We want a small FPV drone for beginners, the two-inch class, flown through goggles indoors or in the garden. It's a quadcopter with guards round the propellers, and owners should be able to change its main colour at home with just a small screwdriver. Make it look like a little fighter. We sell online, so most of our losses are returns: things that rattle out of the box, or die in the first crash. A broken propeller has to be something the customer can change at home without soldering. We plan 20,000 a year at an affordable price, though not as a throwaway toy.

It has to take the flight pack we already sell: one 3.8 V cell, 450 mAh, 75 C, 62 x 18 x 7 mm, 12.5 g, charged off the craft and changed without tools. Full throttle is set at 68 W. I'd like lift of at least twice the weight and 3 minutes of hovering, keeping a fifth of the charge. Ready to fly, it should stay under 70 g and fit inside 150 x 140 x 60 mm. Video is 5.8 GHz at no more than 25 mW. From what comes back, plan on 5 N on a single foot in a hard landing, 10 N when a guard hits a wall on its side or a corner, and 10 N on whatever sticks up highest when it lands on its back. The blades mustn't touch anything in those first two. People also push the battery plug in with about 10 N.

We can call on moulders and toolmakers, die casters, machine shops, stampers, sheet-metal and wire shops, foam and label converters, printers, coil winders and board assemblers, so choose what suits.

**Design reasoning**

Coordinates: z is up from the ground, y runs to the tail, x to the left.

**What beginners will do to it**

1. **Load cases.** Thrust is small: twice 70 g over four rotors is 35 g, or 0.34 N each. Knocks govern: 5 N at a foot and 10 N at a guard, with spinning blades close by. So stiffness near the blades matters more than strength in flight.

**A shell that takes the knocks, a frame that keeps the electrics**

2. **Two bodies.** Guards moulded on the frame would save a joint, but a cracked guard or a new colour would then mean moving four motors and a board. I put the guards on the shell and everything electric on the frame. The guards have no spokes, so the shell lifts off over the propellers.

3. **Rotor spacing.** The axes stand 74 mm apart across and 61 mm along. A 61 mm square would leave 61 - 48.8 = 12.2 mm between left and right discs, and the blades would strike the frame's tub, which is about 21 mm wide because the pack is 18. A 74 mm square would add 13 mm of length, and weight with it, though 12.2 mm between the front and rear discs is already room for the guards.

4. **Guards.** The shell is ABS, with walls near 1 mm. Each guard is a band about 1.1 mm thick that swells to a 2.5 mm belt at z = 23.5. The blade tips run at a radius of 24.4 mm. The inner half of each guard, tied to the deck, stands 1.9 mm away, and the outer sides, which take the knocks, 4 mm. With 2.1 mm there, 10 N would push a front guard into the blades.

5. **Holding the shell.** Lugs at the frame's nose centre it. Two screws hold the tail, and two forked side tabs end in hooks. The hooks are raked by 12°, so an upward pull draws them in. To free one it must bend 0.6 mm; over 10.4 mm below the gusset, 1.5 x 1.1 x 0.6 / 10.4² gives 0.9% strain, which ABS bears.

**Arms that hold the blades clear**

6. **Frame.** It's one PP moulding, because PP bends where a stiffer plastic would crack, and the battery latch can be part of it. A carbon plate would be stiffer but needs a separate bay, latch and posts. A foot lies 32 mm out from the tub's side, so 5 N gives 160 N mm. On the 1.2 mm deck web alone, 20 mm long there, that would be 160 / (20 x 1.2² / 6) = 33 MPa, about PP's yield. A knee therefore ties each arm to the tub's floor, and a keel deepens the wide strut.

**Lift from one cell**

7. **Motors.** Brushed motors are cheap, but their brushes wear at these currents. I use brushless outrunners with a 10 mm stator, nine teeth, twelve magnets and 18,000 rpm/V, driving the propeller directly.

| Each of four rotors | Value |
| --- | --- |
| Torque in hover | 2.4 x 15 g / 40 g = 0.9 mN m |
| Motor, rated | 2.5 A x 0.53 = 1.3 mN m |
| Motor, peak | 4.5 A x 0.53 = 2.4 mN m |
| Reducer | none |
| Bearings | two, 1.5 x 4 x 1.2 mm; 0.4 N of thrust |
| Seat | three M1.4 screws; 2.4 / (3 x 3.3) = 0.24 N each |

   I estimate 40 g of thrust near 31,000 rpm. Stock motors would fit the job, but 80,000 a year is enough to have our own made, with the base and lead exit matched to the frame. That choice isn't costed.

8. **Propellers.** Three-bladed PA6, two of each hand, pressed on a 1.5 mm shaft. The bore grips over its upper 2.5 mm only, so that a blade set can be pulled off by hand.

9. **Current.** 4 x 4.5 A = 18 A, and 18 x 3.8 = 68 W. The flight controller holds the sum there. The pack can give 0.45 x 75 = 34 A and its plug carries 20 A. On a fresh cell a motor may take 5.3 A, which is 5.3 x √(2/3) = 4.3 A r.m.s. in a 5 A contact.

**A pack that neither rattles nor flies out**

10. **Bay.** A strap is one more thing to lose. The pack slides from the tail into a tunnel 18.6 mm wide at its front, and a latch in the floor snaps up behind it. The latch strains about 1.5 x 1.9 x 1.3 / 19² = 1%. A foam pad above the cell is there to stop the rattle.

**Electronics and wires**

11. **Board.** One 0.8 mm FR4 board carries flight control, four motor bridges, receiver, on-screen display and supplies. It sits on four silicone grommets at 25.5 mm pitch. Camera, 25 mW transmitter and aerial sit in a soft TPU cradle on the frame, with the camera tilted up 20°.

12. **Wires.** Three 24 AWG wires per motor run in a gutter beside the strut, under a lip that keeps them from the blades. They end in plugs on top of the board, so a motor changes without soldering.

**Making, at 20,000 a year**

- Frame, PP, injection moulded: parted at the deck and along the arms. A forked slide forms the bay, which therefore widens by 0.5° a side toward the tail.
- Shell, ABS, injection moulded: parted at the belt, so the guards have draft both ways. Slides form the lens hole and fin sockets.
- Fins (ABS), propellers (PA6) and cradle (TPU): injection moulded.
- Motor base and bell cap, aluminium 6061-T6: turned, then milled and anodised.
- Flux ring, mild steel: turned from tube.
- Shaft, stainless 420: cold headed, hardened and ground.
- Laminations, 0.35 mm electrical steel: stamped.
- Pad, foam: die cut.
- Main board, FR4: made and populated by a board assembler.
- Bought: bearings, magnets, winding wire, insulating resin, shims, clips, screws, grommets, connectors, camera, transmitter, aerial and pack.

**Assembly**

1. Stack, coat and wind the stators. Build and balance the bells. Join them on the bases with shim and clip.
2. Solder the sockets and the battery socket's lead to the board and fit its grommets. Glue the fins into the shell.
3. Press the pad into the frame, then screw in the motors from below.
4. Screw down the board, snap in the battery socket, plug in the motors and lay their wires.
5. Fit the cradle, camera, transmitter and aerial.
6. Lower the shell until it clicks, and drive its two screws from below.
7. Press on the propellers with each shaft's foot on an anvil. Slide in the pack and plug it in.

For service, unplug the pack first. The shell then comes off with two screws and a press on both tabs.

**Check against the brief**

| Target | Verdict |
| --- | --- |
| 150 x 140 x 60 mm | met: 136 x 129 x 51 |
| Under 70 g | met on paper: my sum of the pieces, with the wires, is about 60 g; weigh the first ones |
| Lift twice the weight | to be tested: 160 / 60 = 2.7 estimated, or 2.6 with the electronics' 0.7 A inside the 18 A |
| 68 W at 3.8 V | met, by the 18 A limit in the cell's lead, electronics included |
| 3 minutes' hover | to be tested: power goes with lift to the power 1.5, so the motors draw about 18 A x (60 / 160)^1.5 = 4.1 A from the cell; each carries 2 A, but at about half the cell's voltage. With 0.7 A for electronics that gives 0.36 Ah / 4.8 A = 4.5 minutes by estimate. Should the motors draw over 0.36 Ah / 0.05 h - 0.7 A = 6.5 A on a thrust stand, winding and propeller must be matched afresh |
| 5 N on a foot | to be tested: about 1.2 mm left under the blades by estimate |
| 10 N on a guard | to be tested: with a gap of 2.1 mm at the left and right, a front guard reaches the blades at about 8 N by estimate, and a rear one just closes its gap at 10 N. The outer sides of all four guards therefore stand 4 mm from the blades. With its wall there 28.4 mm off the axis instead of 26.5, 10 N may bend a front one by 2.1 x 10 / 8 x (28.4 / 26.5)³ = 3.2 mm, which leaves 0.8 mm. That costs about 5 mm of length, 4 mm of width and a little weight, and a 10 N push on the first mouldings must confirm it, or the belt must be thicker. A push on a corner isn't worked out yet, and must be before release |
| 10 N on its back | to be tested at the fins |
| 10 N on the plug | to be tested |
| Our pack, no tools, no rattle | fits and latches by hand; rattle to be tested, the shell's too: its hooks have 0.2 mm of play, which must be taken up if it can be heard |
| Colour change with a screwdriver | met, by swapping the shell |
| Propeller change at home | to be tested: a new one pressed on without support under the shaft loads the bearings, so a small anvil must come in the box; it isn't in the model yet |
| Video at most 25 mW | module rated 25 mW; radiated power to be tested with its aerial |
| Affordable | not costed: parts, tools and our own motors against stock ones must be priced before release |
| Like a little fighter | drawn with a beak, a humped fuselage, a scoop and two leaning fins; yours to judge |

Known trade-offs: thicker guards would bend less but cost flight time. The 0.35 mm laminations need only six sheets a motor, but run warmer than thinner ones; how warm the motors get on their PP seats must be measured on the thrust stand. The pack has no cut-out, which would drop the craft in the air, so the pilot must heed the voltage in the picture. A beginner may not, and a cell run flat can catch fire at its next charge. The flight controller therefore reckons the charge from the cell's voltage at plug-in and the current drawn since. From the last fifth, or from 3.5 V in hover if a worn pack gets there first, it lowers the throttle's ceiling over 10 s to just under hover. The craft then sinks, with the pilot still steering, and the motors stop once it lies still. Even from full throttle those 10 s take (18 + 4.8) / 2 x 10 / 3600 = 0.03 Ah of the 0.09 Ah left, and 0.06 Ah / 4.8 A gives 45 s to come down. On a pack that is already so low, the motors don't start. This landing and the check at the start aren't in the model yet: the flight controller's program must get them.

On the ground, with the motors stopped, a transistor in the cell's lead on the board opens at 3.5 V and cuts off all that the board feeds; the usual lower limit of such cells is 3.0 V. It stays open until the pack is unplugged, and it can't open while the motors run. The landing, with a worn pack too, and the switch-off are both to be tested on the first craft: no release without them.

design.py (build123d, millimetres) builds the pieces and their assembly, and ends with product, the parts list, where each made piece names the folder of its shop programs. Its other words: bodies: what moves as one, the first standing still; joins: how the copies of a body hold; joints: a tree, each at 0 in the pose drawn; after: joints that move first; holds_by: the pair that keeps a setting, or hand, or load; stops: copies that meet at the end of a range; cables: drawn only; order: each copy with the way it comes from, and how far; show: about six seconds of the product at work; comes_out: pulls right out; limbs: a latch, tab or flap that bends as part of its piece; yearly: how many are made in a year; spec: the ratings, loads, sizes and flows of such a product; drives: what moves each axis; tools: tool points with their payload; balances: it walks, flies, swims or balances. Part 1 of 2:

FILE: design.py
"""Stargazer: a two-inch FPV quadcopter with a swappable guard shell. The nose points to -y; its left side is +x."""

import functools
from math import acos, atan2, cos, degrees, hypot, radians, sin, sqrt, tan

from build123d import *


# ---------------------------------------------------------------- layout
MOTOR_X, MOTOR_Y = 37, 30.5
SEAT_Z = 8.8  # the face that the motors stand on
# name, side (+1 left), end (+1 rear), sense (+1 anticlockwise from above), angle of the first blade
ROTORS = [("front left", 1, -1, -1, 2), ("rear left", 1, 1, 1, 51), ("rear right", -1, 1, -1, 20), ("front right", -1, -1, 1, 9)]
DRAFT = 1
LEAN = tan(radians(DRAFT))
FAR = 150  # reach of a cutting body
UP = (Align.CENTER, Align.CENTER, Align.MIN)
DOWN = (Align.CENTER, Align.CENTER, Align.MAX)
SCREW_D, PILOT_D, CLEAR_D, BOSS_D = 1.4, 1.1, 1.6, 3.4  # thread-forming screws
SHORT_SCREW_L, MOTOR_SCREW_L = 5, 3

# ---------------------------------------------------------------- shell
WALL = 0.95
DUCT_CENTRE, DUCT_R = (36.8, 31.3), 27.1  # the round inner half of a guard
DUCT_CORNERS = [(64.9, 18.1), (62.2, 49.1), (34, 62.2), (9.2, 41.2)]  # the sides between them stand 4 mm from the blades
DUCT_BULGES = [(65.4, 32), (48.4, 56.6), (19.9, 53.5)]  # a point on each side between two corners
DUCT_FILLET = 3.5
SKIRT_Z, GUARD_Z, BELT_Z, RIM_Z = 16, 18.7, 23.5, 26.3
GUARD_WALLS = [(SKIRT_Z, 1.05), (21, 1.15), (BELT_Z, 2.5), (RIM_Z + 0.3, 1.15), (33, 1.03)]  # height, outer face beyond the bore; the belt stiffens the hoop
BORE = [(10, 0.22), (BELT_Z, 0.01), (50, 0.44)]  # the same for the inner face, drafted both ways from the belt
SKIRT_PLAN, SKIRT_RAMP = [(58, 24.5), (70, 24.5), (70, 56), (58.5, 54), (54, 46)], 35
ARM_ANGLE = 215  # of the notch over an arm, about the motor
ARM_NOTCH = [(-8.2, GUARD_Z - 1), (-7.3, 22.6), (-3, 23.2), (3.5, 23.2), (6.8, 22.6), (8.6, GUARD_Z - 1)]
ROOF_ACROSS = [(13, 31.2), (21, 30.3), (30, 28.4), (39, 27.2), (45, 26.8), (52, RIM_Z)]  # x, top of guards and deck
ROOF_ALONG = [(20, 31.3), (40.5, 28.9), (53, RIM_Z)]  # y, the same
BRIDGE_X = 26.3  # the inner end of the bridge between two guards
BRIDGE_END = [(34, 31.6), (50.8, 24.4)]  # x, z on its bevel
BRIDGE_PANEL, BRIDGE_PANEL_DEPTH = [(25, 2.6), (41.5, 2.2)], 0.2
# y; half width and height of the crown; of the bevel's lower edge; the lean of the flank below it
HUMP_FRONT = [(-45, 3.8, 40.4, 5.7, 37.6, 13), (-27.6, 4.9, 44.3, 7.1, 41.4, 13), (-13.5, 5.7, 46.9, 7.9, 44.5, 13),
              (-9.6, 6.2, 48.4, 8.1, 45.8, 13), (-6.6, 6.2, 48.4, 8.3, 45.8, 13)]
HUMP_REAR = [(5, 6.0, 46.7, 7.9, 44.4, 17), (16.5, 5.1, 43.6, 7.0, 41.6, 18.5), (28, 4.4, 38.8, 6.4, 37.0, 19), (41, 5.0, 32.6, 7.1, 31.1, 19)]
HUMP_FOOT_Z, HUMP_FILLET = BELT_Z - 0.3, 1.8
TAIL_NOTCH = [(1.6, 34.5), (4.6, 41)]
NOSE, TAIL = [(-42, 25.4), (-26.2, 48.5)], [(40.2, 22), (38.6, 35)]  # y, z on the sloping front and back
CAMERA_TILT = 20
LENS_AT, LENS_HOLE_D, LENS_LIP = (-33, 36.4), 10.6, 0.5  # y, z on the wall of the recess
RECESS_SILL = [(-35.6, 29.3), (-43, 28.8)]
RECESS_PLAN, RECESS_FILLET = [(7.3, -42), (5.5, -28)], 0.9
CHIN, CHIN_BEVEL = [(-39, 8.8, 27.4, 4.6), (-46.5, 5.7, 23.6, 1.9), (-51.2, 4.1, 21.3, 1.4)], 38  # y; x, z of its top edge; the depth of its bevel
CHIN_PANEL, CHIN_PANEL_DEPTH = [(6.2, -41.2), (2.7, -52)], 0.5
SCOOP_Y, SCOOP_W, SCOOP_Z = (-27, -18.8), 8.4, 45.0
VENT = [(3.0, -4.6), (5.0, -4.6), (4.7, 8), (3.8, 18), (2.6, 18), (3.0, 8)]
SHOULDER = [(9, 35.4), (16.2, 32.9), (21, 29.9)]  # x, z on the web from the hump out to the guards
SHOULDER_PLAN = [(9, -6.9), (13.1, -6.9), (18.6, -12), (21, -9), (17, -6.6), (17, 6.6), (21, 9), (18.8, 11.6), (16.4, 9.5), (13.1, 10.6), (9, 10.6)]
FLANK_WINDOW = [(-18.3, BELT_Z), (-18.3, 31.8), (-7.5, 33.6), (10.8, 33.6), (10.8, BELT_Z)]  # y, z; it runs on under the shoulder
DECK_OPENING = [(10.4, -18), (14, -21), (BRIDGE_X, -12), (BRIDGE_X, 12), (13.2, 17), (13.2, 10.8), (10.4, 10.8)]
TAB = [(17.3, 32.1), (19.1, 12.4)]  # x, z on the outer face of the tab that hangs from a shoulder
TAB_T, TAB_HALF_W, TAB_FORK = 1.1, 6.2, [(4.5, 18.8), (1.6, 21.6)]  # it straddles a board post, and clears the board's corner when it is pressed in
TAB_GUSSET = (10.5, 24.5)  # x and z of its ends, under the shoulder and on the tab
HOOK_Z, HOOK_BARB, HOOK_PLAY = 14.1, 0.7, 0.2  # each prong ends in a hook, which clicks in with play under its bar
HOOK_RAKE = tan(radians(12))  # barb and bar are raked, so that a pull draws the hook in
SHELL_SCREW, LUG_TOP_Z = (6.1, 42.2), 28.5
LUG_WEB = [(6.4, 41.5), (7.4, 38), (9.1, 38), (9.1, 41.5)]  # from the lug forward into the hump's flank
BRACE, BRACE_TOP_Z = [(8.2, 43.5), (9.6, 50.1), (18.1, 52.4)], 26.4  # the outer face of the rib from each lug to its guard

# ---------------------------------------------------------------- fins
FIN_AT, FIN_LEAN, FIN_TOE = (12.3, 7.5, 41), 28, 3  # the middle of the boss, on the outer face
FIN_OUTLINE = [(-3.0, -2.7), (-3.4, 0.8), (2.2, 6.0), (31.1, 11.9), (32.7, 5.5), (15, 0.7), (4.5, -2.3)]
FIN_T, FIN_BOSS_D, FIN_BOSS_H = 1.8, 6, 0.6
FIN_RIDGE, FIN_BEVEL = 1.0, FIN_LEAN + 4  # the edge is a ridge this far under the outer face; its bevels have draft along the tongue
FIN_RIB, FIN_RIB_H, FIN_RIB_W, FIN_RIB_RISE = [(2.5, 0), (26, 5.4)], 2.5, 1.8, 5
FIN_SEAT, FIN_SEAT_W = (7.8, 7.5, 40.3), 4
FIN_TONGUE_W, FIN_TONGUE_L, FIN_TONGUE_SPAN, FIN_TONGUE_RISE, FIN_PLAY = 2.7, 2.4, 5, 8, 0.2  # oblong, so that it keys the fin
FIN_CORE_W, FIN_CORE_DEPTH = 0.8, 4.4  # the root is cored out through the tongue
FIN_PAD_X, FIN_PAD_Y, FIN_PAD_Z = 5.4, (5.1, 14.9), 37.8  # the wall is thicker round the slot

# ---------------------------------------------------------------- frame
FRAME_WALL = 1.2
FLOOR_Z, PARTING_Z, DECK_Z = 2, 11.7, 12.9
FRAME_SIDE = [(10.7, FLOOR_Z), (10.9, PARTING_Z), (10.2, GUARD_Z)]  # x, z of the outer face
FRAME_ENDS = [(-36.5, FLOOR_Z), (-39.8, 6), (-40.2, PARTING_Z), (-39.8, GUARD_Z), (37.5, GUARD_Z), (39, PARTING_Z), (38.7, 7), (34, FLOOR_Z)]
TAIL_RIM, TAIL_RIM_Y = [(11.4, 3.5), (12.4, 7), (12.6, PARTING_Z), (11.8, 14.5), (10.2, 16)], (37.4, 38.6)  # x, z of the rim beside the bay's mouth
TUB_HALF_W, TUB_Y, FRONT_GAP = 9.1, 21.4, 12.8
NOSE_LUG_X, NOSE_LUG_H, NOSE_LUG_LEAD = 8.25, 2.2, 0.5  # two lugs on the front wall stand between the guards and centre the shell's nose
BAY_Y, BAY_W, BAY_Z, BAY_DRAFT = -30.4, 18.6, (3.55, 11.4), 0.5  # at its front end
FLOOR_WINDOWS, FLOOR_WINDOW_W = [(-28, -13), (24, 50)], 16
SIDE_WINDOWS, SIDE_WINDOW_Z = [(-8.5, 8.5), (12.5, 26.5)], 9  # they leave two straps round the battery
DECK_WINDOWS, DECK_WINDOW_W = [(-28.5, -20.5), (-15.5, -3.5), (4.6, 14), (20.5, 50)], 16
# the battery's latch: two legs spring from the rear strap and carry a barb and a thumb tab
LATCH_ROOT_Y, LATCH_HALF_W, LATCH_GAP, LATCH_BAR_Y = SIDE_WINDOWS[1][0], 7.2, 6.4, 29
LATCH_UNDERSIDE = [(9, FLOOR_Z + 0.1), (LATCH_ROOT_Y, 1.3), (LATCH_BAR_Y, 1.8), (38, 2.1)]  # y, z
BARB_W, BARB_H, BARB_LAND, BARB_RAMP, BARB_PLAY, LATCH_SWING = 5, 1.3, 0.8, 4, 0.6, 4.7
PAD_SEAT_HALF_W, PAD_SEAT_Z, PAD_TIGHT = 5.2, (10.9, 12.1), 0.3  # a cup under the deck's middle bar, whose rim keeps the cell from lifting over the barb
ROOT_R, ROOT_ANGLES, ROOT_TOP_Z = 27.4, (199, 229.5), 22.2  # the curved wall that an arm starts from
WING = [(8, 21.4), (10.3, 21.4), (13, 15.3), (17.2, 9.8), (16, 7.4), (16, 2), (18, 1.5)]  # the web that carries it
KNEE, KNEE_Y, KNEE_TOP_Z = [(10.2, 2.5), (19.5, 7.6)], 10.6, 17.7  # x, z under the rib from a strap of the tub out into the wide strut
ROOT_FOOT_Z = 8.5
STRUT_UNDERSIDE = [(13, PARTING_Z), (27, 6.8)]  # x, z
THIN_STRUT, THIN_STRUT_W = [(9.5, 20.3, 18.6), (29.5, 32.3, 9.9), (34.5, 35.3, 9.3)], 1.4  # along the middle of its top
WIDE_STRUT = [((14.2, 8.0, 20.0), 4.9), ((24.3, 16.9, 14.1), 3.9), ((33.2, 25.4, 9.5), 2.8), ((35.4, 27.5, 9.2), 2.8)]  # the same, and the width there
STRUT_WALL, CHANNEL_SHARE = 1.0, 0.85  # the wide strut is a channel, open below, through this share of its outer length
KEEL = [((19, 12.2, 8.6), 4.4), ((24.3, 16.9, 6), 3.9), ((33.2, 25.4, 4.8), 2.8), ((35.4, 27.5, 4.8), 2.8)]  # the same along its underside
SEAT_R, SEAT_SKIRT_Z, SEAT_SKIRT_IN = 6.4, 4.7, 0.5  # a skirt under the seat runs from the keel into the foot
NEST_R, NEST_H, NEST_PLAY, NEST_LEAD = 5.7, 0.6, 0.05, 20  # a nest centres and clocks the three-lobed base of the motor
SEAT_PLATE, SEAT_POCKET_R, SEAT_RELIEF_D = 1.5, 5, 3.5
FOOT_R, FOOT_ANGLE, FOOT_D = 7.2, 38, (4.4, 2.8)
LEAD_SLOT_W, LEAD_SLOT_Z = 1.3, 15
GUTTER, GUTTER_WALL, GUTTER_DEPTH = [(23, -1.0, 13.4), (33, -1.8, 11.4)], 0.8, 2.6  # along the diagonal, across it and z of the rail that the lead lies behind
KEEPER_AT, KEEPER_L, KEEPER_LEAN = 27, 2, 5  # a lip on the wide strut keeps the lead in its gutter, away from the blades
KEEPER_EDGE, KEEPER_TIP, KEEPER_RAMP = (0.5, 0.5), 0.5, 30  # inward and up from the rail's edge: the wires click through one by one
KEEPER_ROOM, KEEPER_DEPTH = (-0.05, 1.1), 5  # from the same edge: the window through which the lip is moulded
CATCH_ENDS, CATCH_ROOT_X, CATCH_PLAY, CATCH_Z = (6.7, 7.9), 15.3, 0.1, HOOK_Z + HOOK_PLAY
PORTAL_Y, PORTAL_HALF_W, SHELF_Z = (32.5, 37.5), 7.9, 24.5  # the tail's arch for the battery socket
RADIO_HOLE, RADIO_HOLE_D = (-5.6, 35), 1  # the radio's wire is tucked into the arch

# ---------------------------------------------------------------- motor: size 1002, 9 teeth, 12 poles; z = 0 on the seat
SHAFT_D, SHAFT_Z, SHAFT_CHAMFER = 1.5, (-1.4, 13.2), 0.15
SHAFT_KNURL = (9.8, 12)  # a fine straight knurl inside the propeller's hub
SHAFT_COLLAR_D, SHAFT_COLLAR_T = 2.6, 0.4  # it stands on the upper bearing, and the cap is pressed home on it
SHAFT_PRESS, SHAFT_LEAD = 0.02, 0.4  # of the seat for the cap, and the length of the cone that leads to it
GROOVE_D, GROOVE_W, SHIM_T, CLIP_T, CLIP_D, CLIP_MOUTH = 1.25, 0.35, 0.3, 0.3, 2.9, 1.0
END_PLAY = 0.15  # between shim and bearing; the stack scatters by 0.1 either way
CLIP_Z = -END_PLAY - SHIM_T - CLIP_T
BEARING_D, BEARING_W, INNER_RING_D = 4, 1.2, 2.2  # 681X
BEARING_SEAT_D, BEARING_SHOULDER_D = 3.99, 3.4  # a light press, N7
BASE_T, BASE_LOBE_R, MOTOR_PCD, MOTOR_SCREWS, MOTOR_PITCH = 1.5, 1.4, 6.6, 3, 0.3  # the usual 3 x M1.4 face
BASE_COLLAR_D, BASE_TUBE_D, BASE_H, LEAD_IN = 5.6, 5, 5.1, 0.1
BASE_FLAT = 2.3  # from the axis: a flat on the tube lines the sheets up, and turns the stack to its lead
STATOR_D, STATOR_Z, TEETH, TOOTH_W, YOKE_R, TIP_R, SLOT_MOUTH = 10, 2.8, 9, 1.0, 3.15, 4.55, 0.8
LAMINATION_T, LAMINATIONS = 0.35, 6
STACK_H, COAT_T = LAMINATIONS * LAMINATION_T, 0.1  # epoxy in the slots and on both ends of the stack
COIL_SIDE, COIL_END, COIL_X = 0.5, 0.65, (3.2, 4.3)
BELL_D, RING_Z = 12.7, (2.4, 5.8)
RING_BORE = 11.5  # the ring's wall returns the magnets' flux
POLES, MAGNET_W, MAGNET_Z, AIR_GAP, GLUE = 12, 2.3, (2.6, 5.2), 0.15, 0.04
CAP_HUB_D, CAP_RIM_Z, CAP_CROWN_Z, CAP_TOP_Z = 3.6, 6.3, 7.1, 7.6
CAP_BORE, CAP_POCKET_D, CAP_ROOF_Z, CAP_SEAT_Z = 2, 10.4, 6.2, BASE_H + SHAFT_COLLAR_T
CAP_SPIGOT_Z = 4.8  # the spigot is castellated: each magnet butts on the floor of a notch of its own
CAP_WINDOWS, CAP_WINDOW, CAP_WINDOW_R = 6, [(2.8, 0), (4.15, -0.9), (4.15, 0.9)], 0.8  # the centres of a window's corners

# ---------------------------------------------------------------- propeller
PROP_HUB_D, PROP_HUB_H, BLADES = 4.8, 4.6, 3
PROP_CROWN_D, PROP_CROWN_H = 3.9, 0.5  # the step on top of the hub
PROP_TIGHT, PROP_GRIP, PROP_RELIEF_D = 0.02, 2.5, 1.7  # the bore grips the shaft over its upper part only, so that fingers pull it off
# radius; chord; its middle, ahead of the radius and above the hub's underside; angle; thickness
BLADE = [(1.4, 3.3, 0, 2.3, 40, 1.3), (4.5, 6.2, -0.3, 2.3, 31, 1.1), (8, 8.9, -0.5, 2.35, 25, 1.0), (12, 9.7, -0.5, 2.5, 20, 0.9),
         (16, 9.3, -0.4, 2.7, 16, 0.85), (20, 8.0, -0.3, 2.95, 13, 0.8), (22.6, 6.8, -0.4, 3.1, 12, 0.8), (24.2, 5.6, -0.5, 3.2, 11, 0.8)]
BLADE_EDGE = 0.4  # the blades are nylon, and blunt enough to fill

# ---------------------------------------------------------------- board, battery and camera's mount
BOARD_T, BOARD_Z, BOARD_PITCH, BOARD_SIDE = 0.8, 17.4, 25.5, 30  # the 25.5 x 25.5 whoop pattern, corner forward
BOARD_HOLE_D, BOARD_SLOT_W, BOARD_TONGUE = 3, 2.2, (8.2, 31.5)
POST_R = BOARD_PITCH / sqrt(2)
POSTS = [(POST_R, 0), (0, POST_R), (-POST_R, 0), (0, -POST_R)]
GROMMET_D, GROMMET_FOOT, GROMMET_HEAD = 4.2, 1.8, 1.4  # as fitted, squeezed by a tenth
SHOULDER_SCREW_D, SHOULDER_SCREW_THREAD, SHOULDER_SCREW_HEAD = 2, 3.2, (3.6, 0.8)  # its shoulder seats on the post and sets that squeeze
POST_Z, GROMMET_H = BOARD_Z - GROMMET_FOOT, GROMMET_FOOT + BOARD_T + GROMMET_HEAD
# sockets lie on the board's upper side and take their plugs from above: the socket, the plug's nose in it, and its head
SIGNAL_PLUG, SIGNAL_PITCH = ((3.2, 5.5, 4.2), (2.3, 4.3, 3), (3.2, 5.5, 1.5)), 1.25
MOTOR_PLUG, MOTOR_PIN_PITCH = ((5, 7.2, 1.2), (3.8, 5.8, 0.9), (5, 6.6, 1.2)), 1.7  # the wires leave its head sideways
EAR_W, EAR_T, EAR_BARB, EAR_PLAY, EAR_SLIT = 2, 0.6, 0.5, 0.2, 0.3  # the battery socket's two latches
PLUG_TIGHT = 0.06  # across each plug's nose
MOTOR_SOCKET = (10.5, -1.2)  # along a diagonal, and across it
CAMERA_SOCKET, VIDEO_SOCKET = (0, -12), (5.2, 14.6)
BATTERY_PADS, RADIO_PAD = [(5.6, 22), (-5.6, 22)], (-6.6, 14.6)
BATTERY = (18, 62, 7)
BARB_Y = BAY_Y + BATTERY[1] + BARB_PLAY
BATTERY_PAD, BATTERY_PAD_R = (9, 5, 2.5), 1  # the cell squeezes it by a good quarter
POWER_PLUG, POWER_PLUG_L, POWER_PINS = (7, 5), (9, 7.5), 3.2  # section; lengths of socket and plug; pitch
POWER_Z, POWER_SEAT = SHELF_Z + POWER_PLUG[1] / 2, (POWER_PLUG[0] + 0.2, POWER_PLUG[1] + 0.2)
CAMERA_W, CAMERA_BODY, LENS_D, LENS_L, LENS_NECK_D = 14, (7, 15), 10.2, 4.2, 8  # the body's front and back, behind the lens's face
CAMERA_HOLE_D, CAMERA_SETBACK = 2, LENS_LIP + 0.1
CRADLE_WALL, CRADLE_BASE_T, CRADLE_SCREW = 1.0, 1.3, (4.2, -35)
CRADLE_CHEEK = [(-34, DECK_Z), (-29.2, 27), (-23.6, 33.4), (-21, 33.9), (-19.2, 32), (-18.6, 24), (-23, DECK_Z)]
APRON_Z = (5.5, 17)
HOLDER_Z, HOLDER_TIGHT = (25, 28), 0.25  # of the two soft sleeves behind the camera
WHIP_AT, WHIP_D, WHIP_L = (-5.4, -13.6), 2.2, 17
TRANSMITTER_AT, TRANSMITTER = (5.5, -10), (3, 10, 14)
SIGNAL_WIRE, MOTOR_WIRE, POWER_WIRE, COAX = 0.65, 0.9, 1.6, 0.8  # 28, 24 and 22 AWG


# ================================================================ helpers
def polar(radius, angle, centre=(0, 0)):
    return centre[0] + radius * cos(radians(angle)), centre[1] + radius * sin(radians(angle))


def diagonal(along, aside):
    """x, y of a point given along the rear left diagonal and across it."""
    return (along - aside) / sqrt(2), (along + aside) / sqrt(2)


def both_sides(half):
    """A symmetric outline from its right half."""
    return [*half, *((-a, b) for a, b in reversed(half))]


def both_ends(half):
    return [*half, *((a, -b) for a, b in reversed(half))]


def left_and_right(shape):
    return [shape, shape.mirror(Plane.YZ)]


def four_corners(shape):
    return [*left_and_right(shape), *left_and_right(shape.mirror(Plane.XZ))]


def outline(points, plane=Plane.XY, radius=0):
    """A flat face through the points, its corners rounded."""
    area = sum(a * d - b * c for (a, b), (c, d) in zip(points, [*points[1:], points[0]]))
    face = Face(Wire.make_polygon([(a, b, 0) for a, b in (points if area > 0 else points[::-1])]))
    return plane * (face.fillet_2d(radius, face.vertices()) if radius else face)


def prism(points, plane, start, end, radius=0, taper=0):
    """An outline drawn out along the plane's normal; with a taper it narrows toward the end."""
    with BuildPart() as body:
        extrude(outline(points, plane.offset(start), radius), amount=end - start, taper=taper)
    return body.part


def turned(profile):
    """A body of revolution about z, from radii and heights."""
    with BuildPart() as body:
        revolve(outline(profile, Plane.XZ), Axis.Z)
    return body.part


def across(y):
    """The plane across the craft at y, with x and z as its axes."""
    return Plane.XZ.offset(-y)


def inset(profile, by):
    """A polyline moved to its right-hand side."""
    ways = [(Vector(*q) - Vector(*p)).normalized() for p, q in zip(profile, profile[1:])]
    rights = [Vector(way.Y, -way.X) for way in ways]
    moves = [(a + b) * (by / (1 + a.dot(b))) for a, b in zip([rights[0], *rights], [*rights, rights[-1]])]
    return [(p[0] + move.X, p[1] + move.Y) for p, move in zip(profile, moves)]


# ================================================================ shell
@functools.cache
def duct_bore():
    """The inner outline of the rear left guard."""
    def tangent(corner, way):
        """The angle at which a straight side from a corner meets the round half."""
        dx, dy = corner[0] - DUCT_CENTRE[0], corner[1] - DUCT_CENTRE[1]
        return degrees(atan2(dy, dx) + way * acos(DUCT_R / hypot(dx, dy))) % 360

    first, last = tangent(DUCT_CORNERS[-1], 1), tangent(DUCT_CORNERS[0], -1)
    start, end = polar(DUCT_R, first, DUCT_CENTRE), polar(DUCT_R, last, DUCT_CENTRE)
    with BuildSketch() as plan:
        with BuildLine():
            CenterArc(DUCT_CENTRE, DUCT_R, first, last - first)
            Line(end, DUCT_CORNERS[0])
            for a, bulge, b in zip(DUCT_CORNERS, DUCT_BULGES, DUCT_CORNERS[1:]):
                ThreePointArc(a, bulge, b)
            Line(DUCT_CORNERS[-1], start)
        make_face()
        fillet([v for v in plan.vertices() if any(hypot(v.X - x, v.Y - y) < 0.1 for x, y in DUCT_CORNERS)], DUCT_FILLET)
    return plan.face().outer_wire()


def ducts(rows):
    """Four bodies round the rotors; rows: height, distance beyond the bore."""
    return four_corners(Solid.make_loft([Pos(0, 0, z) * duct_bore().offset_2d(out) for z, out in rows], ruled=True))


def hump_section(row, wall):
    y, crown_x, crown_z, bevel_x, bevel_z, lean = row
    foot_z = HUMP_FOOT_Z - 2 * wall
    half = inset([(0, crown_z), (crown_x, crown_z), (bevel_x, bevel_z), (bevel_x + (bevel_z - foot_z) * tan(radians(lean)), foot_z)], wall)[1:]
    face = outline(both_sides(half))
    return across(y) * face.fillet_2d(HUMP_FILLET - wall, [v for v in face.vertices() if v.Y > HUMP_FOOT_Z + 1])


def recess_profile():
    """y, z of the wall that the lens looks through, and of the sill below it."""
    rise = 14
    return [(LENS_AT[0] + rise * tan(radians(CAMERA_TILT)), LENS_AT[1] + rise), *RECESS_SILL]


def hump(wall=0):
    """The fuselage; with a wall, the room in it, which is open at the tail."""
    slope = inset(NOSE, wall)
    with BuildPart() as body:
        loft([hump_section(row, wall) for row in HUMP_FRONT], ruled=True)
        loft([hump_section(row, wall) for row in [HUMP_FRONT[-1], *HUMP_REAR]])
        add(prism([(TAIL[0][0], 0), *TAIL, (FAR, TAIL[1][1]), (FAR, 0)], Plane.YZ, -20, 20), mode=Mode.SUBTRACT)
        add(prism([(slope[0][0] - 0.4, 0), *slope, (-FAR, slope[1][1]), (-FAR, 0)], Plane.YZ, -20, 20), mode=Mode.SUBTRACT)
        if wall:
            front = inset(recess_profile()[::-1], wall)
            add(prism([*front, (front[0][0], front[-1][1])], Plane.YZ, -20, 20), mode=Mode.SUBTRACT)
            under_scoop = [(SCOOP_Y[0] - 3, SCOOP_Z - wall), (SCOOP_Y[1] + wall, SCOOP_Z - wall), (SCOOP_Y[1] + 3 * wall, SCOOP_Z + 3), (SCOOP_Y[0] - 3, SCOOP_Z + 3)]
            add(prism(under_scoop, Plane.YZ, -20, 20), mode=Mode.SUBTRACT)
            pad = [(FIN_PAD_X + WALL - wall, FIN_PAD_Y[0]), (20, FIN_PAD_Y[0]), (20, FIN_PAD_Y[1]), (FIN_PAD_X + WALL - wall, FIN_PAD_Y[1])]
            add(left_and_right(prism(pad, Plane.XY, FIN_PAD_Z + WALL - wall, 50, taper=-DRAFT)), mode=Mode.SUBTRACT)
    return body.part


def above_roof(depth=0):
    """All that lies over the rims of the guards and the deck between them."""
    fall = [(x, z - depth) for x, z in ROOF_ACROSS]
    with BuildPart() as body:
        with BuildSketch(Plane.XZ):
            with BuildLine():
                Spline(*fall)
                Polyline((0, fall[0][1]), fall[0])
                Polyline(fall[-1], (FAR, fall[-1][1]), (FAR, FAR), (0, FAR))
                mirror(about=Plane.YZ)
            make_face()
        extrude(amount=FAR, both=True)
        add(prism(both_sides([*((y, z - depth) for y, z in ROOF_ALONG), (FAR, RIM_Z - depth), (FAR, FAR)]), Plane.YZ, -FAR, FAR))
    return body.part


def deck(wall=0):
    """The web between the four guards, with the bridges' bevelled ends; with a wall, the room beneath it."""
    end = inset([*BRIDGE_END, (BRIDGE_END[1][0] + 0.05, BELT_Z - 1)], wall)
    foot = (end[1][0] + 0.4, 10) if wall else (end[2][0], BELT_Z - 0.1)
    with BuildPart() as body:
        add(prism(both_sides([*end[:2], foot]), Plane.XZ, -FAR, FAR))
        plan = [(14, -39.5 if wall else -37), (60, -12), (60, 12), (14, SHELL_SCREW[1] + BOSS_D / 2 + 1 if wall else TAIL[1][0])]
        add(prism(both_sides(plan), Plane.XY, 5, 40, taper=DRAFT), mode=Mode.INTERSECT)
        add(above_roof(1.15 * wall), mode=Mode.SUBTRACT)
    return body.part


def shoulder(depth):
    """The left web from the hump out to the guards, from its top down to a depth."""
    with BuildPart() as web:
        add(prism([*SHOULDER, *inset(SHOULDER, depth)[::-1]], Plane.XZ, -20, 20))
        add(prism(SHOULDER_PLAN, Plane.XY, 20, 40, radius=0.6), mode=Mode.INTERSECT)
    return web.part


def flank_window():
    return prism(FLANK_WINDOW, Plane.YZ, -15, 15, radius=0.6)


def chin_side(row, wall=0):
    """x, z of the upper and lower edge of the chin's bevel."""
    _, x, z, depth = row
    x, z, depth = x - 0.15 * wall, z - 1.6 * wall, depth - 1.3 * wall
    return [(x, z), (x + depth * tan(radians(CHIN_BEVEL)), z - depth)]


def chin(wall=0):
    """The beak under the nose; with a wall, the room beneath it."""
    with BuildPart() as body:
        for row in CHIN[:2] if wall else CHIN:
            with BuildSketch(across(row[0] + wall / 2)):
                top, edge = chin_side(row, wall)
                add(outline(both_sides([top, edge, (edge[0] + (edge[1] - 15) * LEAN, 15)] if wall else [top, edge])))
        loft(ruled=True)
    return body.part


def guards_from_below(wall):
    """The guards as they stand in the hollow of the shell, thicker toward the top."""
    return ducts([(4, wall - 0.28), (50, wall + 0.52)])


def shell_room():
    """The hollow under hump, deck and chin, and the openings round the shoulders."""
    with BuildPart() as room:
        add([flank_window(), *left_and_right(prism(DECK_OPENING, Plane.XY, BELT_Z - 1, ROOF_ACROSS[0][1] + 0.4))])
        add(left_and_right(shoulder(WALL)), mode=Mode.SUBTRACT)
        add([hump(WALL), deck(WALL), chin(WALL)])
        # the lens passes behind the lip of its hole as the shell is lowered
        with BuildSketch(lens_plane().offset(-LENS_LIP)):
            Circle(LENS_HOLE_D / 2 - 0.1)
        extrude(amount=12, dir=(0, -LEAN / 2, -1))
        add(guards_from_below(WALL), mode=Mode.SUBTRACT)
    return room.part


def tab_x(z):
    """The outer face of the left tab at a height."""
    (top_x, top_z), (tip_x, tip_z) = TAB
    return tip_x - (tip_x - top_x) * (z - tip_z) / (top_z - tip_z)


def side_tab():
    """The left tab, braced by a gusset, forks round a board post. Each prong is a snap hook."""
    top, (tip_x, tip_z) = TAB
    hook_x, inner = tab_x(HOOK_Z), inset(TAB, TAB_T)
    side = [top, (hook_x, HOOK_Z), (hook_x + HOOK_BARB, HOOK_Z + HOOK_BARB * HOOK_RAKE), (hook_x + HOOK_BARB, HOOK_Z - 0.4), (tip_x - 0.3, tip_z), (inner[1][0], tip_z), (inner[0][0], top[1] + 0.5)]
    front = [(TAB_HALF_W + 0.25, top[1] + 1), (TAB_HALF_W, tip_z - 1), (TAB_FORK[0][0] + 0.15, tip_z - 1), *TAB_FORK]
    with BuildPart() as tab:
        add(prism(side, Plane.XZ, -12, 12))
        add(prism(both_sides(front), Plane.YZ, 0, 30), mode=Mode.INTERSECT)
        inner_x, low_z = TAB_GUSSET
        under = inset(SHOULDER, WALL / 2)
        gusset = [(inner_x, FLANK_WINDOW[2][1] + 0.7), under[1], (tab_x(top[1]) - WALL / 2, top[1] - 0.5), (tab_x(low_z) - WALL / 2, low_z)]
        add(prism(gusset, Plane.XZ, -WALL / 2, WALL / 2))
    return tab.part


def lug_top():
    """The top of the left boss at the tail, which runs into the guard and the hump."""
    with BuildSketch(Plane.XY.offset(LUG_TOP_Z)) as top:
        with Locations((SHELL_SCREW[0] + 1.5, SHELL_SCREW[1])):
            SlotCenterToCenter(3, BOSS_D)
        add(outline(LUG_WEB, radius=0.4))
    return top.sketch


def brace_plan():
    return [*BRACE, *inset(BRACE, WALL)[::-1]]


def recess():
    """The hollow in the nose that the lens looks out of."""
    floor = recess_profile()
    with BuildPart() as hollow:
        add(prism([*floor, (floor[-1][0], floor[0][1])], Plane.YZ, -10, 10))
        add(prism(both_sides(RECESS_PLAN), Plane.XY, 27, 49, taper=-DRAFT), mode=Mode.INTERSECT)
        fillet([edge for edge in hollow.edges() if edge.center().Y > -40 and edge.center().Z < 45], RECESS_FILLET)
    return hollow.part


def fin_seat(side=1):
    """On the flank, where a fin's tongue goes in: z points out of the flank, y up."""
    return Plane((side * FIN_SEAT[0], *FIN_SEAT[1:]), x_dir=(0, side, 0), z_dir=(side, 0, 0))


def fin_oblong(width):
    """It runs back from the seat's origin and rises with the fin."""
    with BuildSketch() as oblong:
        with Locations(polar(FIN_TONGUE_SPAN / 2, FIN_TONGUE_RISE)):
            SlotCenterToCenter(FIN_TONGUE_SPAN, width, rotation=FIN_TONGUE_RISE)
    return oblong.sketch


def fin_socket():
    """The spot face and the slot for the left fin."""
    seat = fin_seat()
    with BuildPart() as socket:
        extrude(seat * fin_oblong(FIN_SEAT_W + 2 * FIN_PLAY), amount=5, taper=-DRAFT)
        extrude(seat * fin_oblong(FIN_TONGUE_W + FIN_PLAY), amount=-FIN_TONGUE_L - 0.3)
    return socket.part


def lens_plane():
    """On the wall of the recess: z is the line of sight, y points up."""
    return Plane((0, *LENS_AT), x_dir=(1, 0, 0), z_dir=(0, -cos(radians(CAMERA_TILT)), sin(radians(CAMERA_TILT))))


def lens_hole():
    """It is drawn straight forward, through the leaning wall."""
    wall = lens_plane().offset(-LENS_LIP)
    with BuildPart() as hole:
        with BuildSketch(Plane(wall.origin + (0, WALL, 0), x_dir=wall.x_dir, z_dir=wall.z_dir)):
            Circle(LENS_HOLE_D / 2)
        extrude(amount=6, dir=(0, -1, 0))
    return hole.part


@functools.cache
def make_shell():
    with BuildPart() as shell:
        # guards with their skirts and notches, and the deck between them
        add(ducts(GUARD_WALLS))
        add(above_roof(), mode=Mode.SUBTRACT)
        add(deck())
        with BuildPart(mode=Mode.SUBTRACT):
            with Locations((0, 0, GUARD_Z)):
                Box(FAR, FAR, 10, align=DOWN)
            add(four_corners(prism(SKIRT_PLAN, Plane.XY, SKIRT_Z - 0.1, GUARD_Z + 0.5, taper=-SKIRT_RAMP)), mode=Mode.SUBTRACT)
        radial = Plane((MOTOR_X, MOTOR_Y, 0), x_dir=(*polar(1, ARM_ANGLE + 90), 0), z_dir=(*polar(1, ARM_ANGLE), 0))
        add(four_corners(prism(ARM_NOTCH, radial, 22, 30)), mode=Mode.SUBTRACT)
        with BuildPart(mode=Mode.SUBTRACT):
            add(left_and_right(prism(both_ends(BRIDGE_PANEL), Plane.XY, BELT_Z, 35, radius=1)))
            add(above_roof(BRIDGE_PANEL_DEPTH), mode=Mode.INTERSECT)
        # fuselage, hollowed from below
        add([hump(), *left_and_right(shoulder(WALL)), chin()])
        add(shell_room(), mode=Mode.SUBTRACT)
        add(left_and_right(side_tab()))
        # lugs for the two screws at the tail, braced to the guards
        add(left_and_right(prism(brace_plan(), Plane.XY, BELT_Z, BRACE_TOP_Z, taper=DRAFT / 2)))
        add(left_and_right(extrude(lug_top(), amount=SHELF_Z - LUG_TOP_Z, taper=DRAFT, mode=Mode.PRIVATE)))
        with Locations(*((x, y, SHELF_Z) for x, y in both_sides([SHELL_SCREW]))):
            Cylinder(PILOT_D / 2, LUG_TOP_Z - SHELF_Z, align=UP, mode=Mode.SUBTRACT)
        add(ducts(BORE), mode=Mode.SUBTRACT)
        # recess and hole for the lens, sunk panel on the chin
        add([recess(), lens_hole()], mode=Mode.SUBTRACT)
        with BuildPart(mode=Mode.SUBTRACT):
            top = [(y, z - CHIN_PANEL_DEPTH) for y, _, z, _ in CHIN]
            add(prism([*top, (top[-1][0] - 1, top[-1][1] - 0.5), (top[-1][0] - 1, top[0][1])], Plane.YZ, -10, 10))
            add(prism(both_sides(CHIN_PANEL), Plane.XY, 15, 30), mode=Mode.INTERSECT)
        # scoop, vents, tail notch and fin sockets
        with BuildSketch(Plane.XY.offset(SCOOP_Z)):
            with Locations((0, sum(SCOOP_Y) / 2)):
                RectangleRounded(SCOOP_W, SCOOP_Y[1] - SCOOP_Y[0], 1.8)
        extrude(amount=4, taper=-10, mode=Mode.SUBTRACT)
        add(left_and_right(prism(VENT, Plane.XY, 41, 50, radius=0.5)), mode=Mode.SUBTRACT)
        add(prism(both_sides(TAIL_NOTCH), Plane.XY, 30, 50, radius=0.8), mode=Mode.SUBTRACT)
        add(left_and_right(fin_socket()), mode=Mode.SUBTRACT)
    return shell.part


# ================================================================ fins
def fin_face():
    """The left fin's outer face, seen from its seat: x runs to the tip."""
    toe, lean = tan(radians(FIN_TOE)), tan(radians(FIN_LEAN))
    return Plane(fin_seat().to_local_coords(Vector(FIN_AT)), x_dir=(1, 0, toe), z_dir=(-toe, lean, 1))


@functools.cache
def make_fin_left():
    face = fin_face()
    root, tip = (face.from_local_coords((*point, 0.7 - FIN_T)) for point in FIN_RIB)
    with BuildPart() as fin:
        ridge = outline(FIN_OUTLINE, face.offset(-FIN_RIDGE), radius=1.2)
        extrude(ridge, amount=FIN_RIDGE, taper=FIN_BEVEL)
        extrude(ridge, amount=FIN_RIDGE - FIN_T, taper=FIN_BEVEL)
        with Locations(face.offset(-FIN_RIDGE)):
            high = FIN_BOSS_H + FIN_RIDGE
            Cone(FIN_BOSS_D / 2, FIN_BOSS_D / 2 - high * tan(radians(FIN_BEVEL)), high, align=UP)
        fillet(fin.faces().filter_by(face).sort_by(Axis(face.origin, face.z_dir))[-1].edges(), 0.5)
        # a rib, the root that sits on the flank, and its tongue
        along = Plane(root, x_dir=tip - root, z_dir=(tip - root).cross(Vector(0, 0, 1)))
        add(prism([(0, 0), (FIN_RIB_RISE, -FIN_RIB_H), ((tip - root).length, 0)], along, -FIN_RIB_W / 2, FIN_RIB_W / 2))
        with BuildPart():
            extrude(fin_oblong(FIN_SEAT_W), amount=10)
            split(bisect_by=face.offset(-FIN_T / 2), keep=Keep.BOTTOM)
        extrude(fin_oblong(FIN_TONGUE_W), amount=-FIN_TONGUE_L)
        chamfer(fin.edges().group_by(Axis.Z)[0], 0.2)
        extrude(Plane.XY.offset(-FIN_TONGUE_L) * fin_oblong(FIN_CORE_W), amount=FIN_CORE_DEPTH, taper=DRAFT / 2, mode=Mode.SUBTRACT)
    return fin.part


def make_fin_right():
    with BuildPart() as fin:
        add(make_fin_left().mirror(Plane.YZ))
    return fin.part


# ================================================================ propellers
def blade_plane(row):
    """Across the blade at a radius: x runs to the leading edge, y to the suction side."""
    radius, _, ahead, up, angle, _ = row
    return Plane((radius, ahead, up), x_dir=(0, cos(radians(angle)), sin(radians(angle))), z_dir=(1, 0, 0))


def blade_section(row):
    chord, thick = row[1], row[5]
    nose, tail, edge = chord / 2, -chord / 2, BLADE_EDGE / 2
    with BuildSketch() as foil:
        with BuildLine():
            Spline((nose, edge), (0.33 * chord, 0.64 * thick), (0.05 * chord, 0.78 * thick), (-0.28 * chord, 0.62 * thick), (tail, edge))
            ThreePointArc((tail, -edge), (0, -0.22 * thick), (nose, -edge))
            Line((tail, edge), (tail, -edge))
            Line((nose, -edge), (nose, edge))
        make_face()
    return blade_plane(row) * foil.face()


@functools.cache
def make_propeller_ccw():
    with BuildPart() as blade:
        loft([blade_section(row) for row in BLADE])
    with BuildPart() as propeller:
        with BuildSketch():
            Circle(PROP_HUB_D / 2)
        extrude(amount=PROP_HUB_H - PROP_CROWN_H, taper=DRAFT)
        fillet(propeller.edges().group_by(Axis.Z)[-1], 0.2)
        Cylinder(PROP_CROWN_D / 2, PROP_HUB_H, align=UP)
        fillet(propeller.edges().group_by(Axis.Z)[-1], 0.2)
        with PolarLocations(0, BLADES):
            add(blade.part)
        bore, relief, step = (SHAFT_D - PROP_TIGHT) / 2, PROP_RELIEF_D / 2, PROP_HUB_H - PROP_GRIP
        add(turned([(0, 0), (relief + 0.3, 0), (relief, 0.3), (relief, step - 0.3), (bore, step), (bore, PROP_HUB_H), (0, PROP_HUB_H)]), mode=Mode.SUBTRACT)
    return propeller.part


def make_propeller_cw():
    with BuildPart() as propeller:
        add(make_propeller_ccw().mirror(Plane.XZ))
    return propeller.part


# ================================================================ frame
def underside():
    """All that lies beneath the wings, struts and seats."""
    return prism(both_sides([*STRUT_UNDERSIDE, (FAR, STRUT_UNDERSIDE[-1][1]), (FAR, -FAR)]), Plane.XZ, -FAR, FAR)


def strut(rows, wall=0):
    """A drafted beam under a line of top points; with a wall, the channel in it."""
    way = (Vector(*rows[-1][0][:2]) - Vector(*rows[0][0][:2])).normalized()
    sections = []
    for (x, y, z), width in rows:
        half = width / 2 - wall
        plane = Plane((x, y, 0), x_dir=(-way.Y, way.X, 0), z_dir=way)
        sections.append(outline(both_sides([(half, z - 1.2 * wall), (half + z * LEAN, 0)]), plane))
    with BuildPart() as beam:
        loft(sections, ruled=True)
        with Locations((MOTOR_X, MOTOR_Y, -1)):
            root = ROOT_R + (0.3 - wall / 2 if wall else FRAME_WALL - 0.1)
            Cone(root, root - 30 * LEAN, 30, align=UP, mode=Mode.INTERSECT)
    return beam.part


def strut_channel(wall=STRUT_WALL):
    (middle, wide), (end, narrow) = WIDE_STRUT[1:3]
    last = tuple(Vector(middle) + (Vector(end) - Vector(middle)) * CHANNEL_SHARE), wide + (narrow - wide) * CHANNEL_SHARE
    return strut([*WIDE_STRUT[:2], last], wall)


def keel():
    """It deepens the wide strut, below the parting."""
    way = (Vector(*KEEL[-1][0][:2]) - Vector(*KEEL[0][0][:2])).normalized()
    with BuildPart() as body:
        for (x, y, z), width in KEEL:
            with BuildSketch(Plane((x, y, 0), x_dir=(-way.Y, way.X, 0), z_dir=way)):
                add(outline(both_sides([(width / 2 + 0.05, PARTING_Z), (width / 2 + 0.05 - (PARTING_Z - z) * LEAN, z)])))
        loft(ruled=True)
        add(underside(), mode=Mode.INTERSECT)
    return body.part


def gutter():
    """A rail beside the wide strut, and the floor between the two."""
    rail = [((*diagonal(along, aside), z), GUTTER_WALL) for along, aside, z in GUTTER]
    floor = [((*diagonal(along, aside - 1), z - GUTTER_DEPTH), 2.2) for along, aside, z in GUTTER]
    return [strut(rail), strut(floor)]


def on_rail(along):
    """Along the diagonal, across it and z of the middle of the rail's top."""
    first, last = (Vector(row) for row in GUTTER)
    return first + (last - first) * ((along - first.X) / (last.X - first.X))


def along_keeper(section):
    """A section across the gutter, inward and up from the rail's edge, drawn along the rail between the keeper's leaning ends."""
    at, run = on_rail(KEEPER_AT), Vector(GUTTER[1]) - Vector(GUTTER[0])
    edge, way = (*diagonal(at.X, at.Y - GUTTER_WALL / 2), at.Z), Vector(*diagonal(run.X, run.Y), run.Z)
    level, inward, spread = Vector(way.X, way.Y), Vector(way.Y, -way.X), tan(radians(KEEPER_LEAN))
    with BuildPart() as body:
        extrude(outline(section, Plane(edge, x_dir=inward, z_dir=-level)), amount=2 * KEEPER_L, dir=way.normalized(), both=True)
        ends = both_sides([(KEEPER_L / 2 - z * spread, z) for z in (KEEPER_DEPTH, -2 * KEEPER_DEPTH)])
        add(prism(ends, Plane(edge, x_dir=level, z_dir=inward), -5, 5), mode=Mode.INTERSECT)
    return body.part


def keeper():
    """The lip and its stem on the strut's flank. Its top is a ramp that leads a wire in."""
    (tip, under), back = KEEPER_EDGE, KEEPER_ROOM[1] + STRUT_WALL / 2
    top = under + KEEPER_TIP
    return along_keeper([(tip - KEEPER_DEPTH * LEAN, top - KEEPER_DEPTH), (tip, top), (back, top + (back - tip) * tan(radians(KEEPER_RAMP))), (back, top - KEEPER_DEPTH)])


def keeper_window():
    """The room under the lip, which runs down through the gutter's floor."""
    (rail, stem), under, lean = KEEPER_ROOM, KEEPER_EDGE[1], KEEPER_DEPTH * LEAN
    return along_keeper([(rail, under), (stem, under), (stem + lean, under - KEEPER_DEPTH), (rail - lean, under - KEEPER_DEPTH)])


def seat_plan(less=0):
    with BuildSketch() as plan:
        with Locations((MOTOR_X, MOTOR_Y)):
            Circle(SEAT_R - less)
        with Locations(polar(FOOT_R, FOOT_ANGLE, (MOTOR_X, MOTOR_Y))):
            Circle(FOOT_D[0] / 2 - less)
        make_hull()
    return plan.sketch


def base_plan(play=0):
    """The three lobes of a motor's base."""
    with BuildSketch() as plan:
        RegularPolygon(MOTOR_PCD / 2, MOTOR_SCREWS)
        offset(amount=BASE_LOBE_R + play)
    return plan.sketch


def motor_place(side, end):
    """On a motor's seat; one screw points away from the lead."""
    return Pos(side * MOTOR_X, end * MOTOR_Y, SEAT_Z) * Rot(0, 0, end * (ARM_ANGLE - 180 if side > 0 else 360 - ARM_ANGLE))


def knee():
    """It carries the rear left arm's moment down to the tub's floor, and runs up inside the wide strut."""
    (heel_x, heel_z), (toe_x, toe_z) = KNEE
    wall_x = MOTOR_X - sqrt((ROOT_R + FRAME_WALL / 2) ** 2 - (MOTOR_Y - KNEE_Y) ** 2)
    top, half = KNEE_TOP_Z, FRAME_WALL / 2 + 0.15
    with BuildPart() as rib:
        add(prism([*KNEE, (toe_x, top - 0.7), (wall_x + 0.3, top), (wall_x + 0.3, PARTING_Z + 0.2), (heel_x, PARTING_Z + 0.2)], across(KNEE_Y), -2, 2))
        add(prism(both_sides([(half - (top - heel_z) * LEAN, heel_z - 1), (half, top + 1)]), Plane.YZ.shift_origin((0, KNEE_Y, 0)), 0, 30), mode=Mode.INTERSECT)
    return rib.part

def arm():
    """The rear left arm: a curved root wall on a knee, two struts, and the motor's seat on its foot."""
    motor = (MOTOR_X, MOTOR_Y)
    foot = polar(FOOT_R, FOOT_ANGLE, motor)
    seat_low = STRUT_UNDERSIDE[-1][1]
    lean = (ROOT_TOP_Z - PARTING_Z) * LEAN / 2
    with BuildPart() as body:
        radial = Plane((*motor, 0), x_dir=(*polar(1, ROOT_ANGLES[0]), 0), z_dir=(*polar(1, ROOT_ANGLES[0] - 90), 0))
        section = [(ROOT_R - lean, PARTING_Z), (ROOT_R + FRAME_WALL + lean, PARTING_Z), (ROOT_R + FRAME_WALL - lean, ROOT_TOP_Z), (ROOT_R + lean, ROOT_TOP_Z)]
        revolve(outline(section, radial), Axis((*motor, 0), (0, 0, 1)), ROOT_ANGLES[1] - ROOT_ANGLES[0])
        ramps = Plane((*motor, 0), x_dir=(*polar(1, ARM_ANGLE + 90), 0), z_dir=(*polar(1, ARM_ANGLE), 0))
        under_notch = [(a * 0.95, z - 0.9) for a, z in ARM_NOTCH[1:-1]]
        add(prism([(-7.9, 0), (-7.6, GUARD_Z - 0.2), *under_notch, (6.9, GUARD_Z), (7.1, 0)], ramps, 20, 32), mode=Mode.INTERSECT)
        add(strut([(point, THIN_STRUT_W) for point in THIN_STRUT]))
        add(strut(WIDE_STRUT))
        # the motor's lead comes through a slot and lies in a gutter, under a keeper
        aside = MOTOR_SOCKET[1]
        slot = [diagonal(along, aside + way * LEAD_SLOT_W / 2) for along, way in ((15, -1), (23, -1), (23, 1), (15, 1))]
        add(prism(slot, Plane.XY, LEAD_SLOT_Z, 30, taper=-DRAFT), mode=Mode.SUBTRACT)
        add([*gutter(), keeper()])
        add(keeper_window(), mode=Mode.SUBTRACT)
        add(underside(), mode=Mode.SUBTRACT)
        add(keel())
        add(strut_channel(), mode=Mode.SUBTRACT)
        skirt = [(ROOT_R - lean, ROOT_FOOT_Z), (ROOT_R + FRAME_WALL - lean, ROOT_FOOT_Z), *section[1::-1]]
        revolve(outline(skirt, radial), Axis((*motor, 0), (0, 0, 1)), ROOT_ANGLES[1] - ROOT_ANGLES[0])
        add(knee())
        # seat, skirt and foot
        extrude(Plane.XY.offset(seat_low) * seat_plan(), amount=SEAT_Z - seat_low)
        loft([Plane.XY.offset(z) * seat_plan(less) for z, less in ((seat_low, 0.05), (SEAT_SKIRT_Z, SEAT_SKIRT_IN))], ruled=True)
        with Locations((*foot, 0)):
            Cone(FOOT_D[1] / 2, FOOT_D[0] / 2 - SEAT_SKIRT_IN, SEAT_SKIRT_Z, align=UP)
        fillet(body.edges().group_by(Axis.Z)[0], 1)
        with Locations((*motor, SEAT_Z - SEAT_PLATE)):
            Cone(SEAT_POCKET_R, SEAT_POCKET_R - 0.1, 3, align=DOWN, mode=Mode.SUBTRACT)
        # the motor's nest, and its holes
        with Locations(motor_place(1, 1)):
            Cylinder(NEST_R, NEST_H, align=UP)
        extrude(motor_place(1, 1) * base_plan(NEST_PLAY), amount=2, taper=-NEST_LEAD, mode=Mode.SUBTRACT)
        with Locations(motor_place(1, 1)):
            Cylinder(SEAT_RELIEF_D / 2, 2 * SEAT_PLATE, mode=Mode.SUBTRACT)
            with PolarLocations(MOTOR_PCD / 2, MOTOR_SCREWS):
                Cone(CLEAR_D / 2 + 0.1, CLEAR_D / 2, SEAT_PLATE, align=DOWN, mode=Mode.SUBTRACT)
    return body.part


def bay():
    """The battery's tunnel, which widens toward the tail."""
    with BuildPart() as tunnel:
        with BuildSketch(across(BAY_Y)):
            with Locations((0, sum(BAY_Z) / 2)):
                RectangleRounded(BAY_W, BAY_Z[1] - BAY_Z[0], 0.6)
        extrude(amount=-110, taper=-BAY_DRAFT)
    return tunnel.part


def bay_floor(y):
    return BAY_Z[0] - (y - BAY_Y) * tan(radians(BAY_DRAFT))


def latch():
    """The barb stands behind the cell. The cell's nose pushes it down on the way in, and a thumb on the way out."""
    (root, _), (tip, _) = LATCH_UNDERSIDE[0], LATCH_UNDERSIDE[-1]
    floor = bay_floor(BARB_Y)
    with BuildPart() as body:
        add(prism([*LATCH_UNDERSIDE, (tip, bay_floor(tip)), (root, bay_floor(root))], Plane.YZ, -LATCH_HALF_W, LATCH_HALF_W))
        add(prism(both_sides([(LATCH_GAP / 2, LATCH_ROOT_Y + 0.5), (LATCH_GAP / 2, LATCH_BAR_Y)]), Plane.XY, 0, 5, radius=1.5), mode=Mode.SUBTRACT)
        barb = [(BARB_Y, floor - 0.3), (BARB_Y, floor + BARB_H), (BARB_Y + BARB_LAND, floor + BARB_H - 0.05), (BARB_Y + BARB_LAND + BARB_RAMP, floor - 0.3)]
        add(prism(barb, Plane.YZ, -BARB_W / 2, BARB_W / 2))
    return body.part


def pad_seat():
    """It hangs into the bay, with a ramp for the cell's nose."""
    (_, front), (back, _) = DECK_WINDOWS[1:3]
    with BuildPart() as seat:
        add(prism([(front + 0.2, PAD_SEAT_Z[0]), (back - 1.6, PAD_SEAT_Z[0]), (back, PARTING_Z + 0.1), (back, DECK_Z), (front, DECK_Z), (front, PARTING_Z)],
                  Plane.YZ, -PAD_SEAT_HALF_W, PAD_SEAT_HALF_W))
    return seat.part


def nose_lugs():
    """One block on the front wall, with a lead-in at each end. The tub's hollow parts it in two."""
    front = FRAME_ENDS[3][0]
    with BuildPart() as block:
        add(prism(both_sides([(NOSE_LUG_X, front), (NOSE_LUG_X, front + 2 * FRAME_WALL)]), Plane.XY, GUARD_Z, GUARD_Z + NOSE_LUG_H, taper=DRAFT))
        chamfer(block.edges().group_by(Axis.Z)[-1].filter_by(Axis.Y), NOSE_LUG_LEAD)
    return block.part


def tail_rim():
    """The left half of the rim round the bay's mouth."""
    front, back = TAIL_RIM_Y
    low, high = TAIL_RIM[0][1], TAIL_RIM[-1][1]
    with BuildPart() as rim:
        add(prism([*TAIL_RIM, (BAY_W / 2, high), (BAY_W / 2, low + 2), (BAY_W / 2 + 0.8, low)], Plane.XZ, -front + 1, -back - 1))
        ends = [(front + 0.1, low), (back - 0.1, low), (back + 0.05, PARTING_Z), (back - 0.05, high), (front + 0.05, high), (front - 0.05, PARTING_Z)]
        add(prism(ends, Plane.YZ, 0, 20), mode=Mode.INTERSECT)
    return rim.part


def portal_room():
    """What lies under the tail's arch, and the seat of the battery socket on it."""
    leg = PORTAL_HALF_W - FRAME_WALL
    arch = both_sides([(TUB_HALF_W + 0.2, BAY_Z[1] - 1), (TUB_HALF_W + 0.2, GUARD_Z - 2.4), (leg, GUARD_Z - FRAME_WALL), (leg - 0.1, SHELF_Z - FRAME_WALL - 0.15)])
    seat = both_sides([(POWER_SEAT[0] / 2, SHELF_Z), (POWER_SEAT[0] / 2, SHELF_Z + POWER_SEAT[1])])
    under_shelf = both_sides([(PORTAL_HALF_W + 0.1, GUARD_Z - 2), (PORTAL_HALF_W + 0.1, SHELF_Z - FRAME_WALL)])
    return [prism(arch, Plane.XZ, -PORTAL_Y[0] + 0.5, -80, taper=-BAY_DRAFT), prism(under_shelf, Plane.XZ, -PORTAL_Y[1] + 0.1, -80, taper=-BAY_DRAFT),
            prism(seat, Plane.XZ, -PORTAL_Y[0] + 0.3, -80)]


def catch():
    """The left bar that the shell's hooks catch under. It stands on the board post and on a leg at each end."""
    inner = tab_x(HOOK_Z) + CATCH_PLAY
    outer = inner + FRAME_WALL
    with BuildPart() as bar:
        add(prism([(inner, CATCH_Z), (outer, CATCH_Z + FRAME_WALL * HOOK_RAKE), (outer, POST_Z), (inner + 0.4, POST_Z), (inner, POST_Z - 0.6)], Plane.XZ, -CATCH_ENDS[1] + 0.2, CATCH_ENDS[1] - 0.2))
        leg = prism([(CATCH_ROOT_X, CATCH_ENDS[0]), (outer + 0.1, CATCH_ENDS[0]), (outer + 0.1, CATCH_ENDS[1]), (CATCH_ROOT_X, CATCH_ENDS[1])], Plane.XY, PARTING_Z, POST_Z, taper=DRAFT)
        add([leg, leg.mirror(Plane.XZ)])
    return bar.part
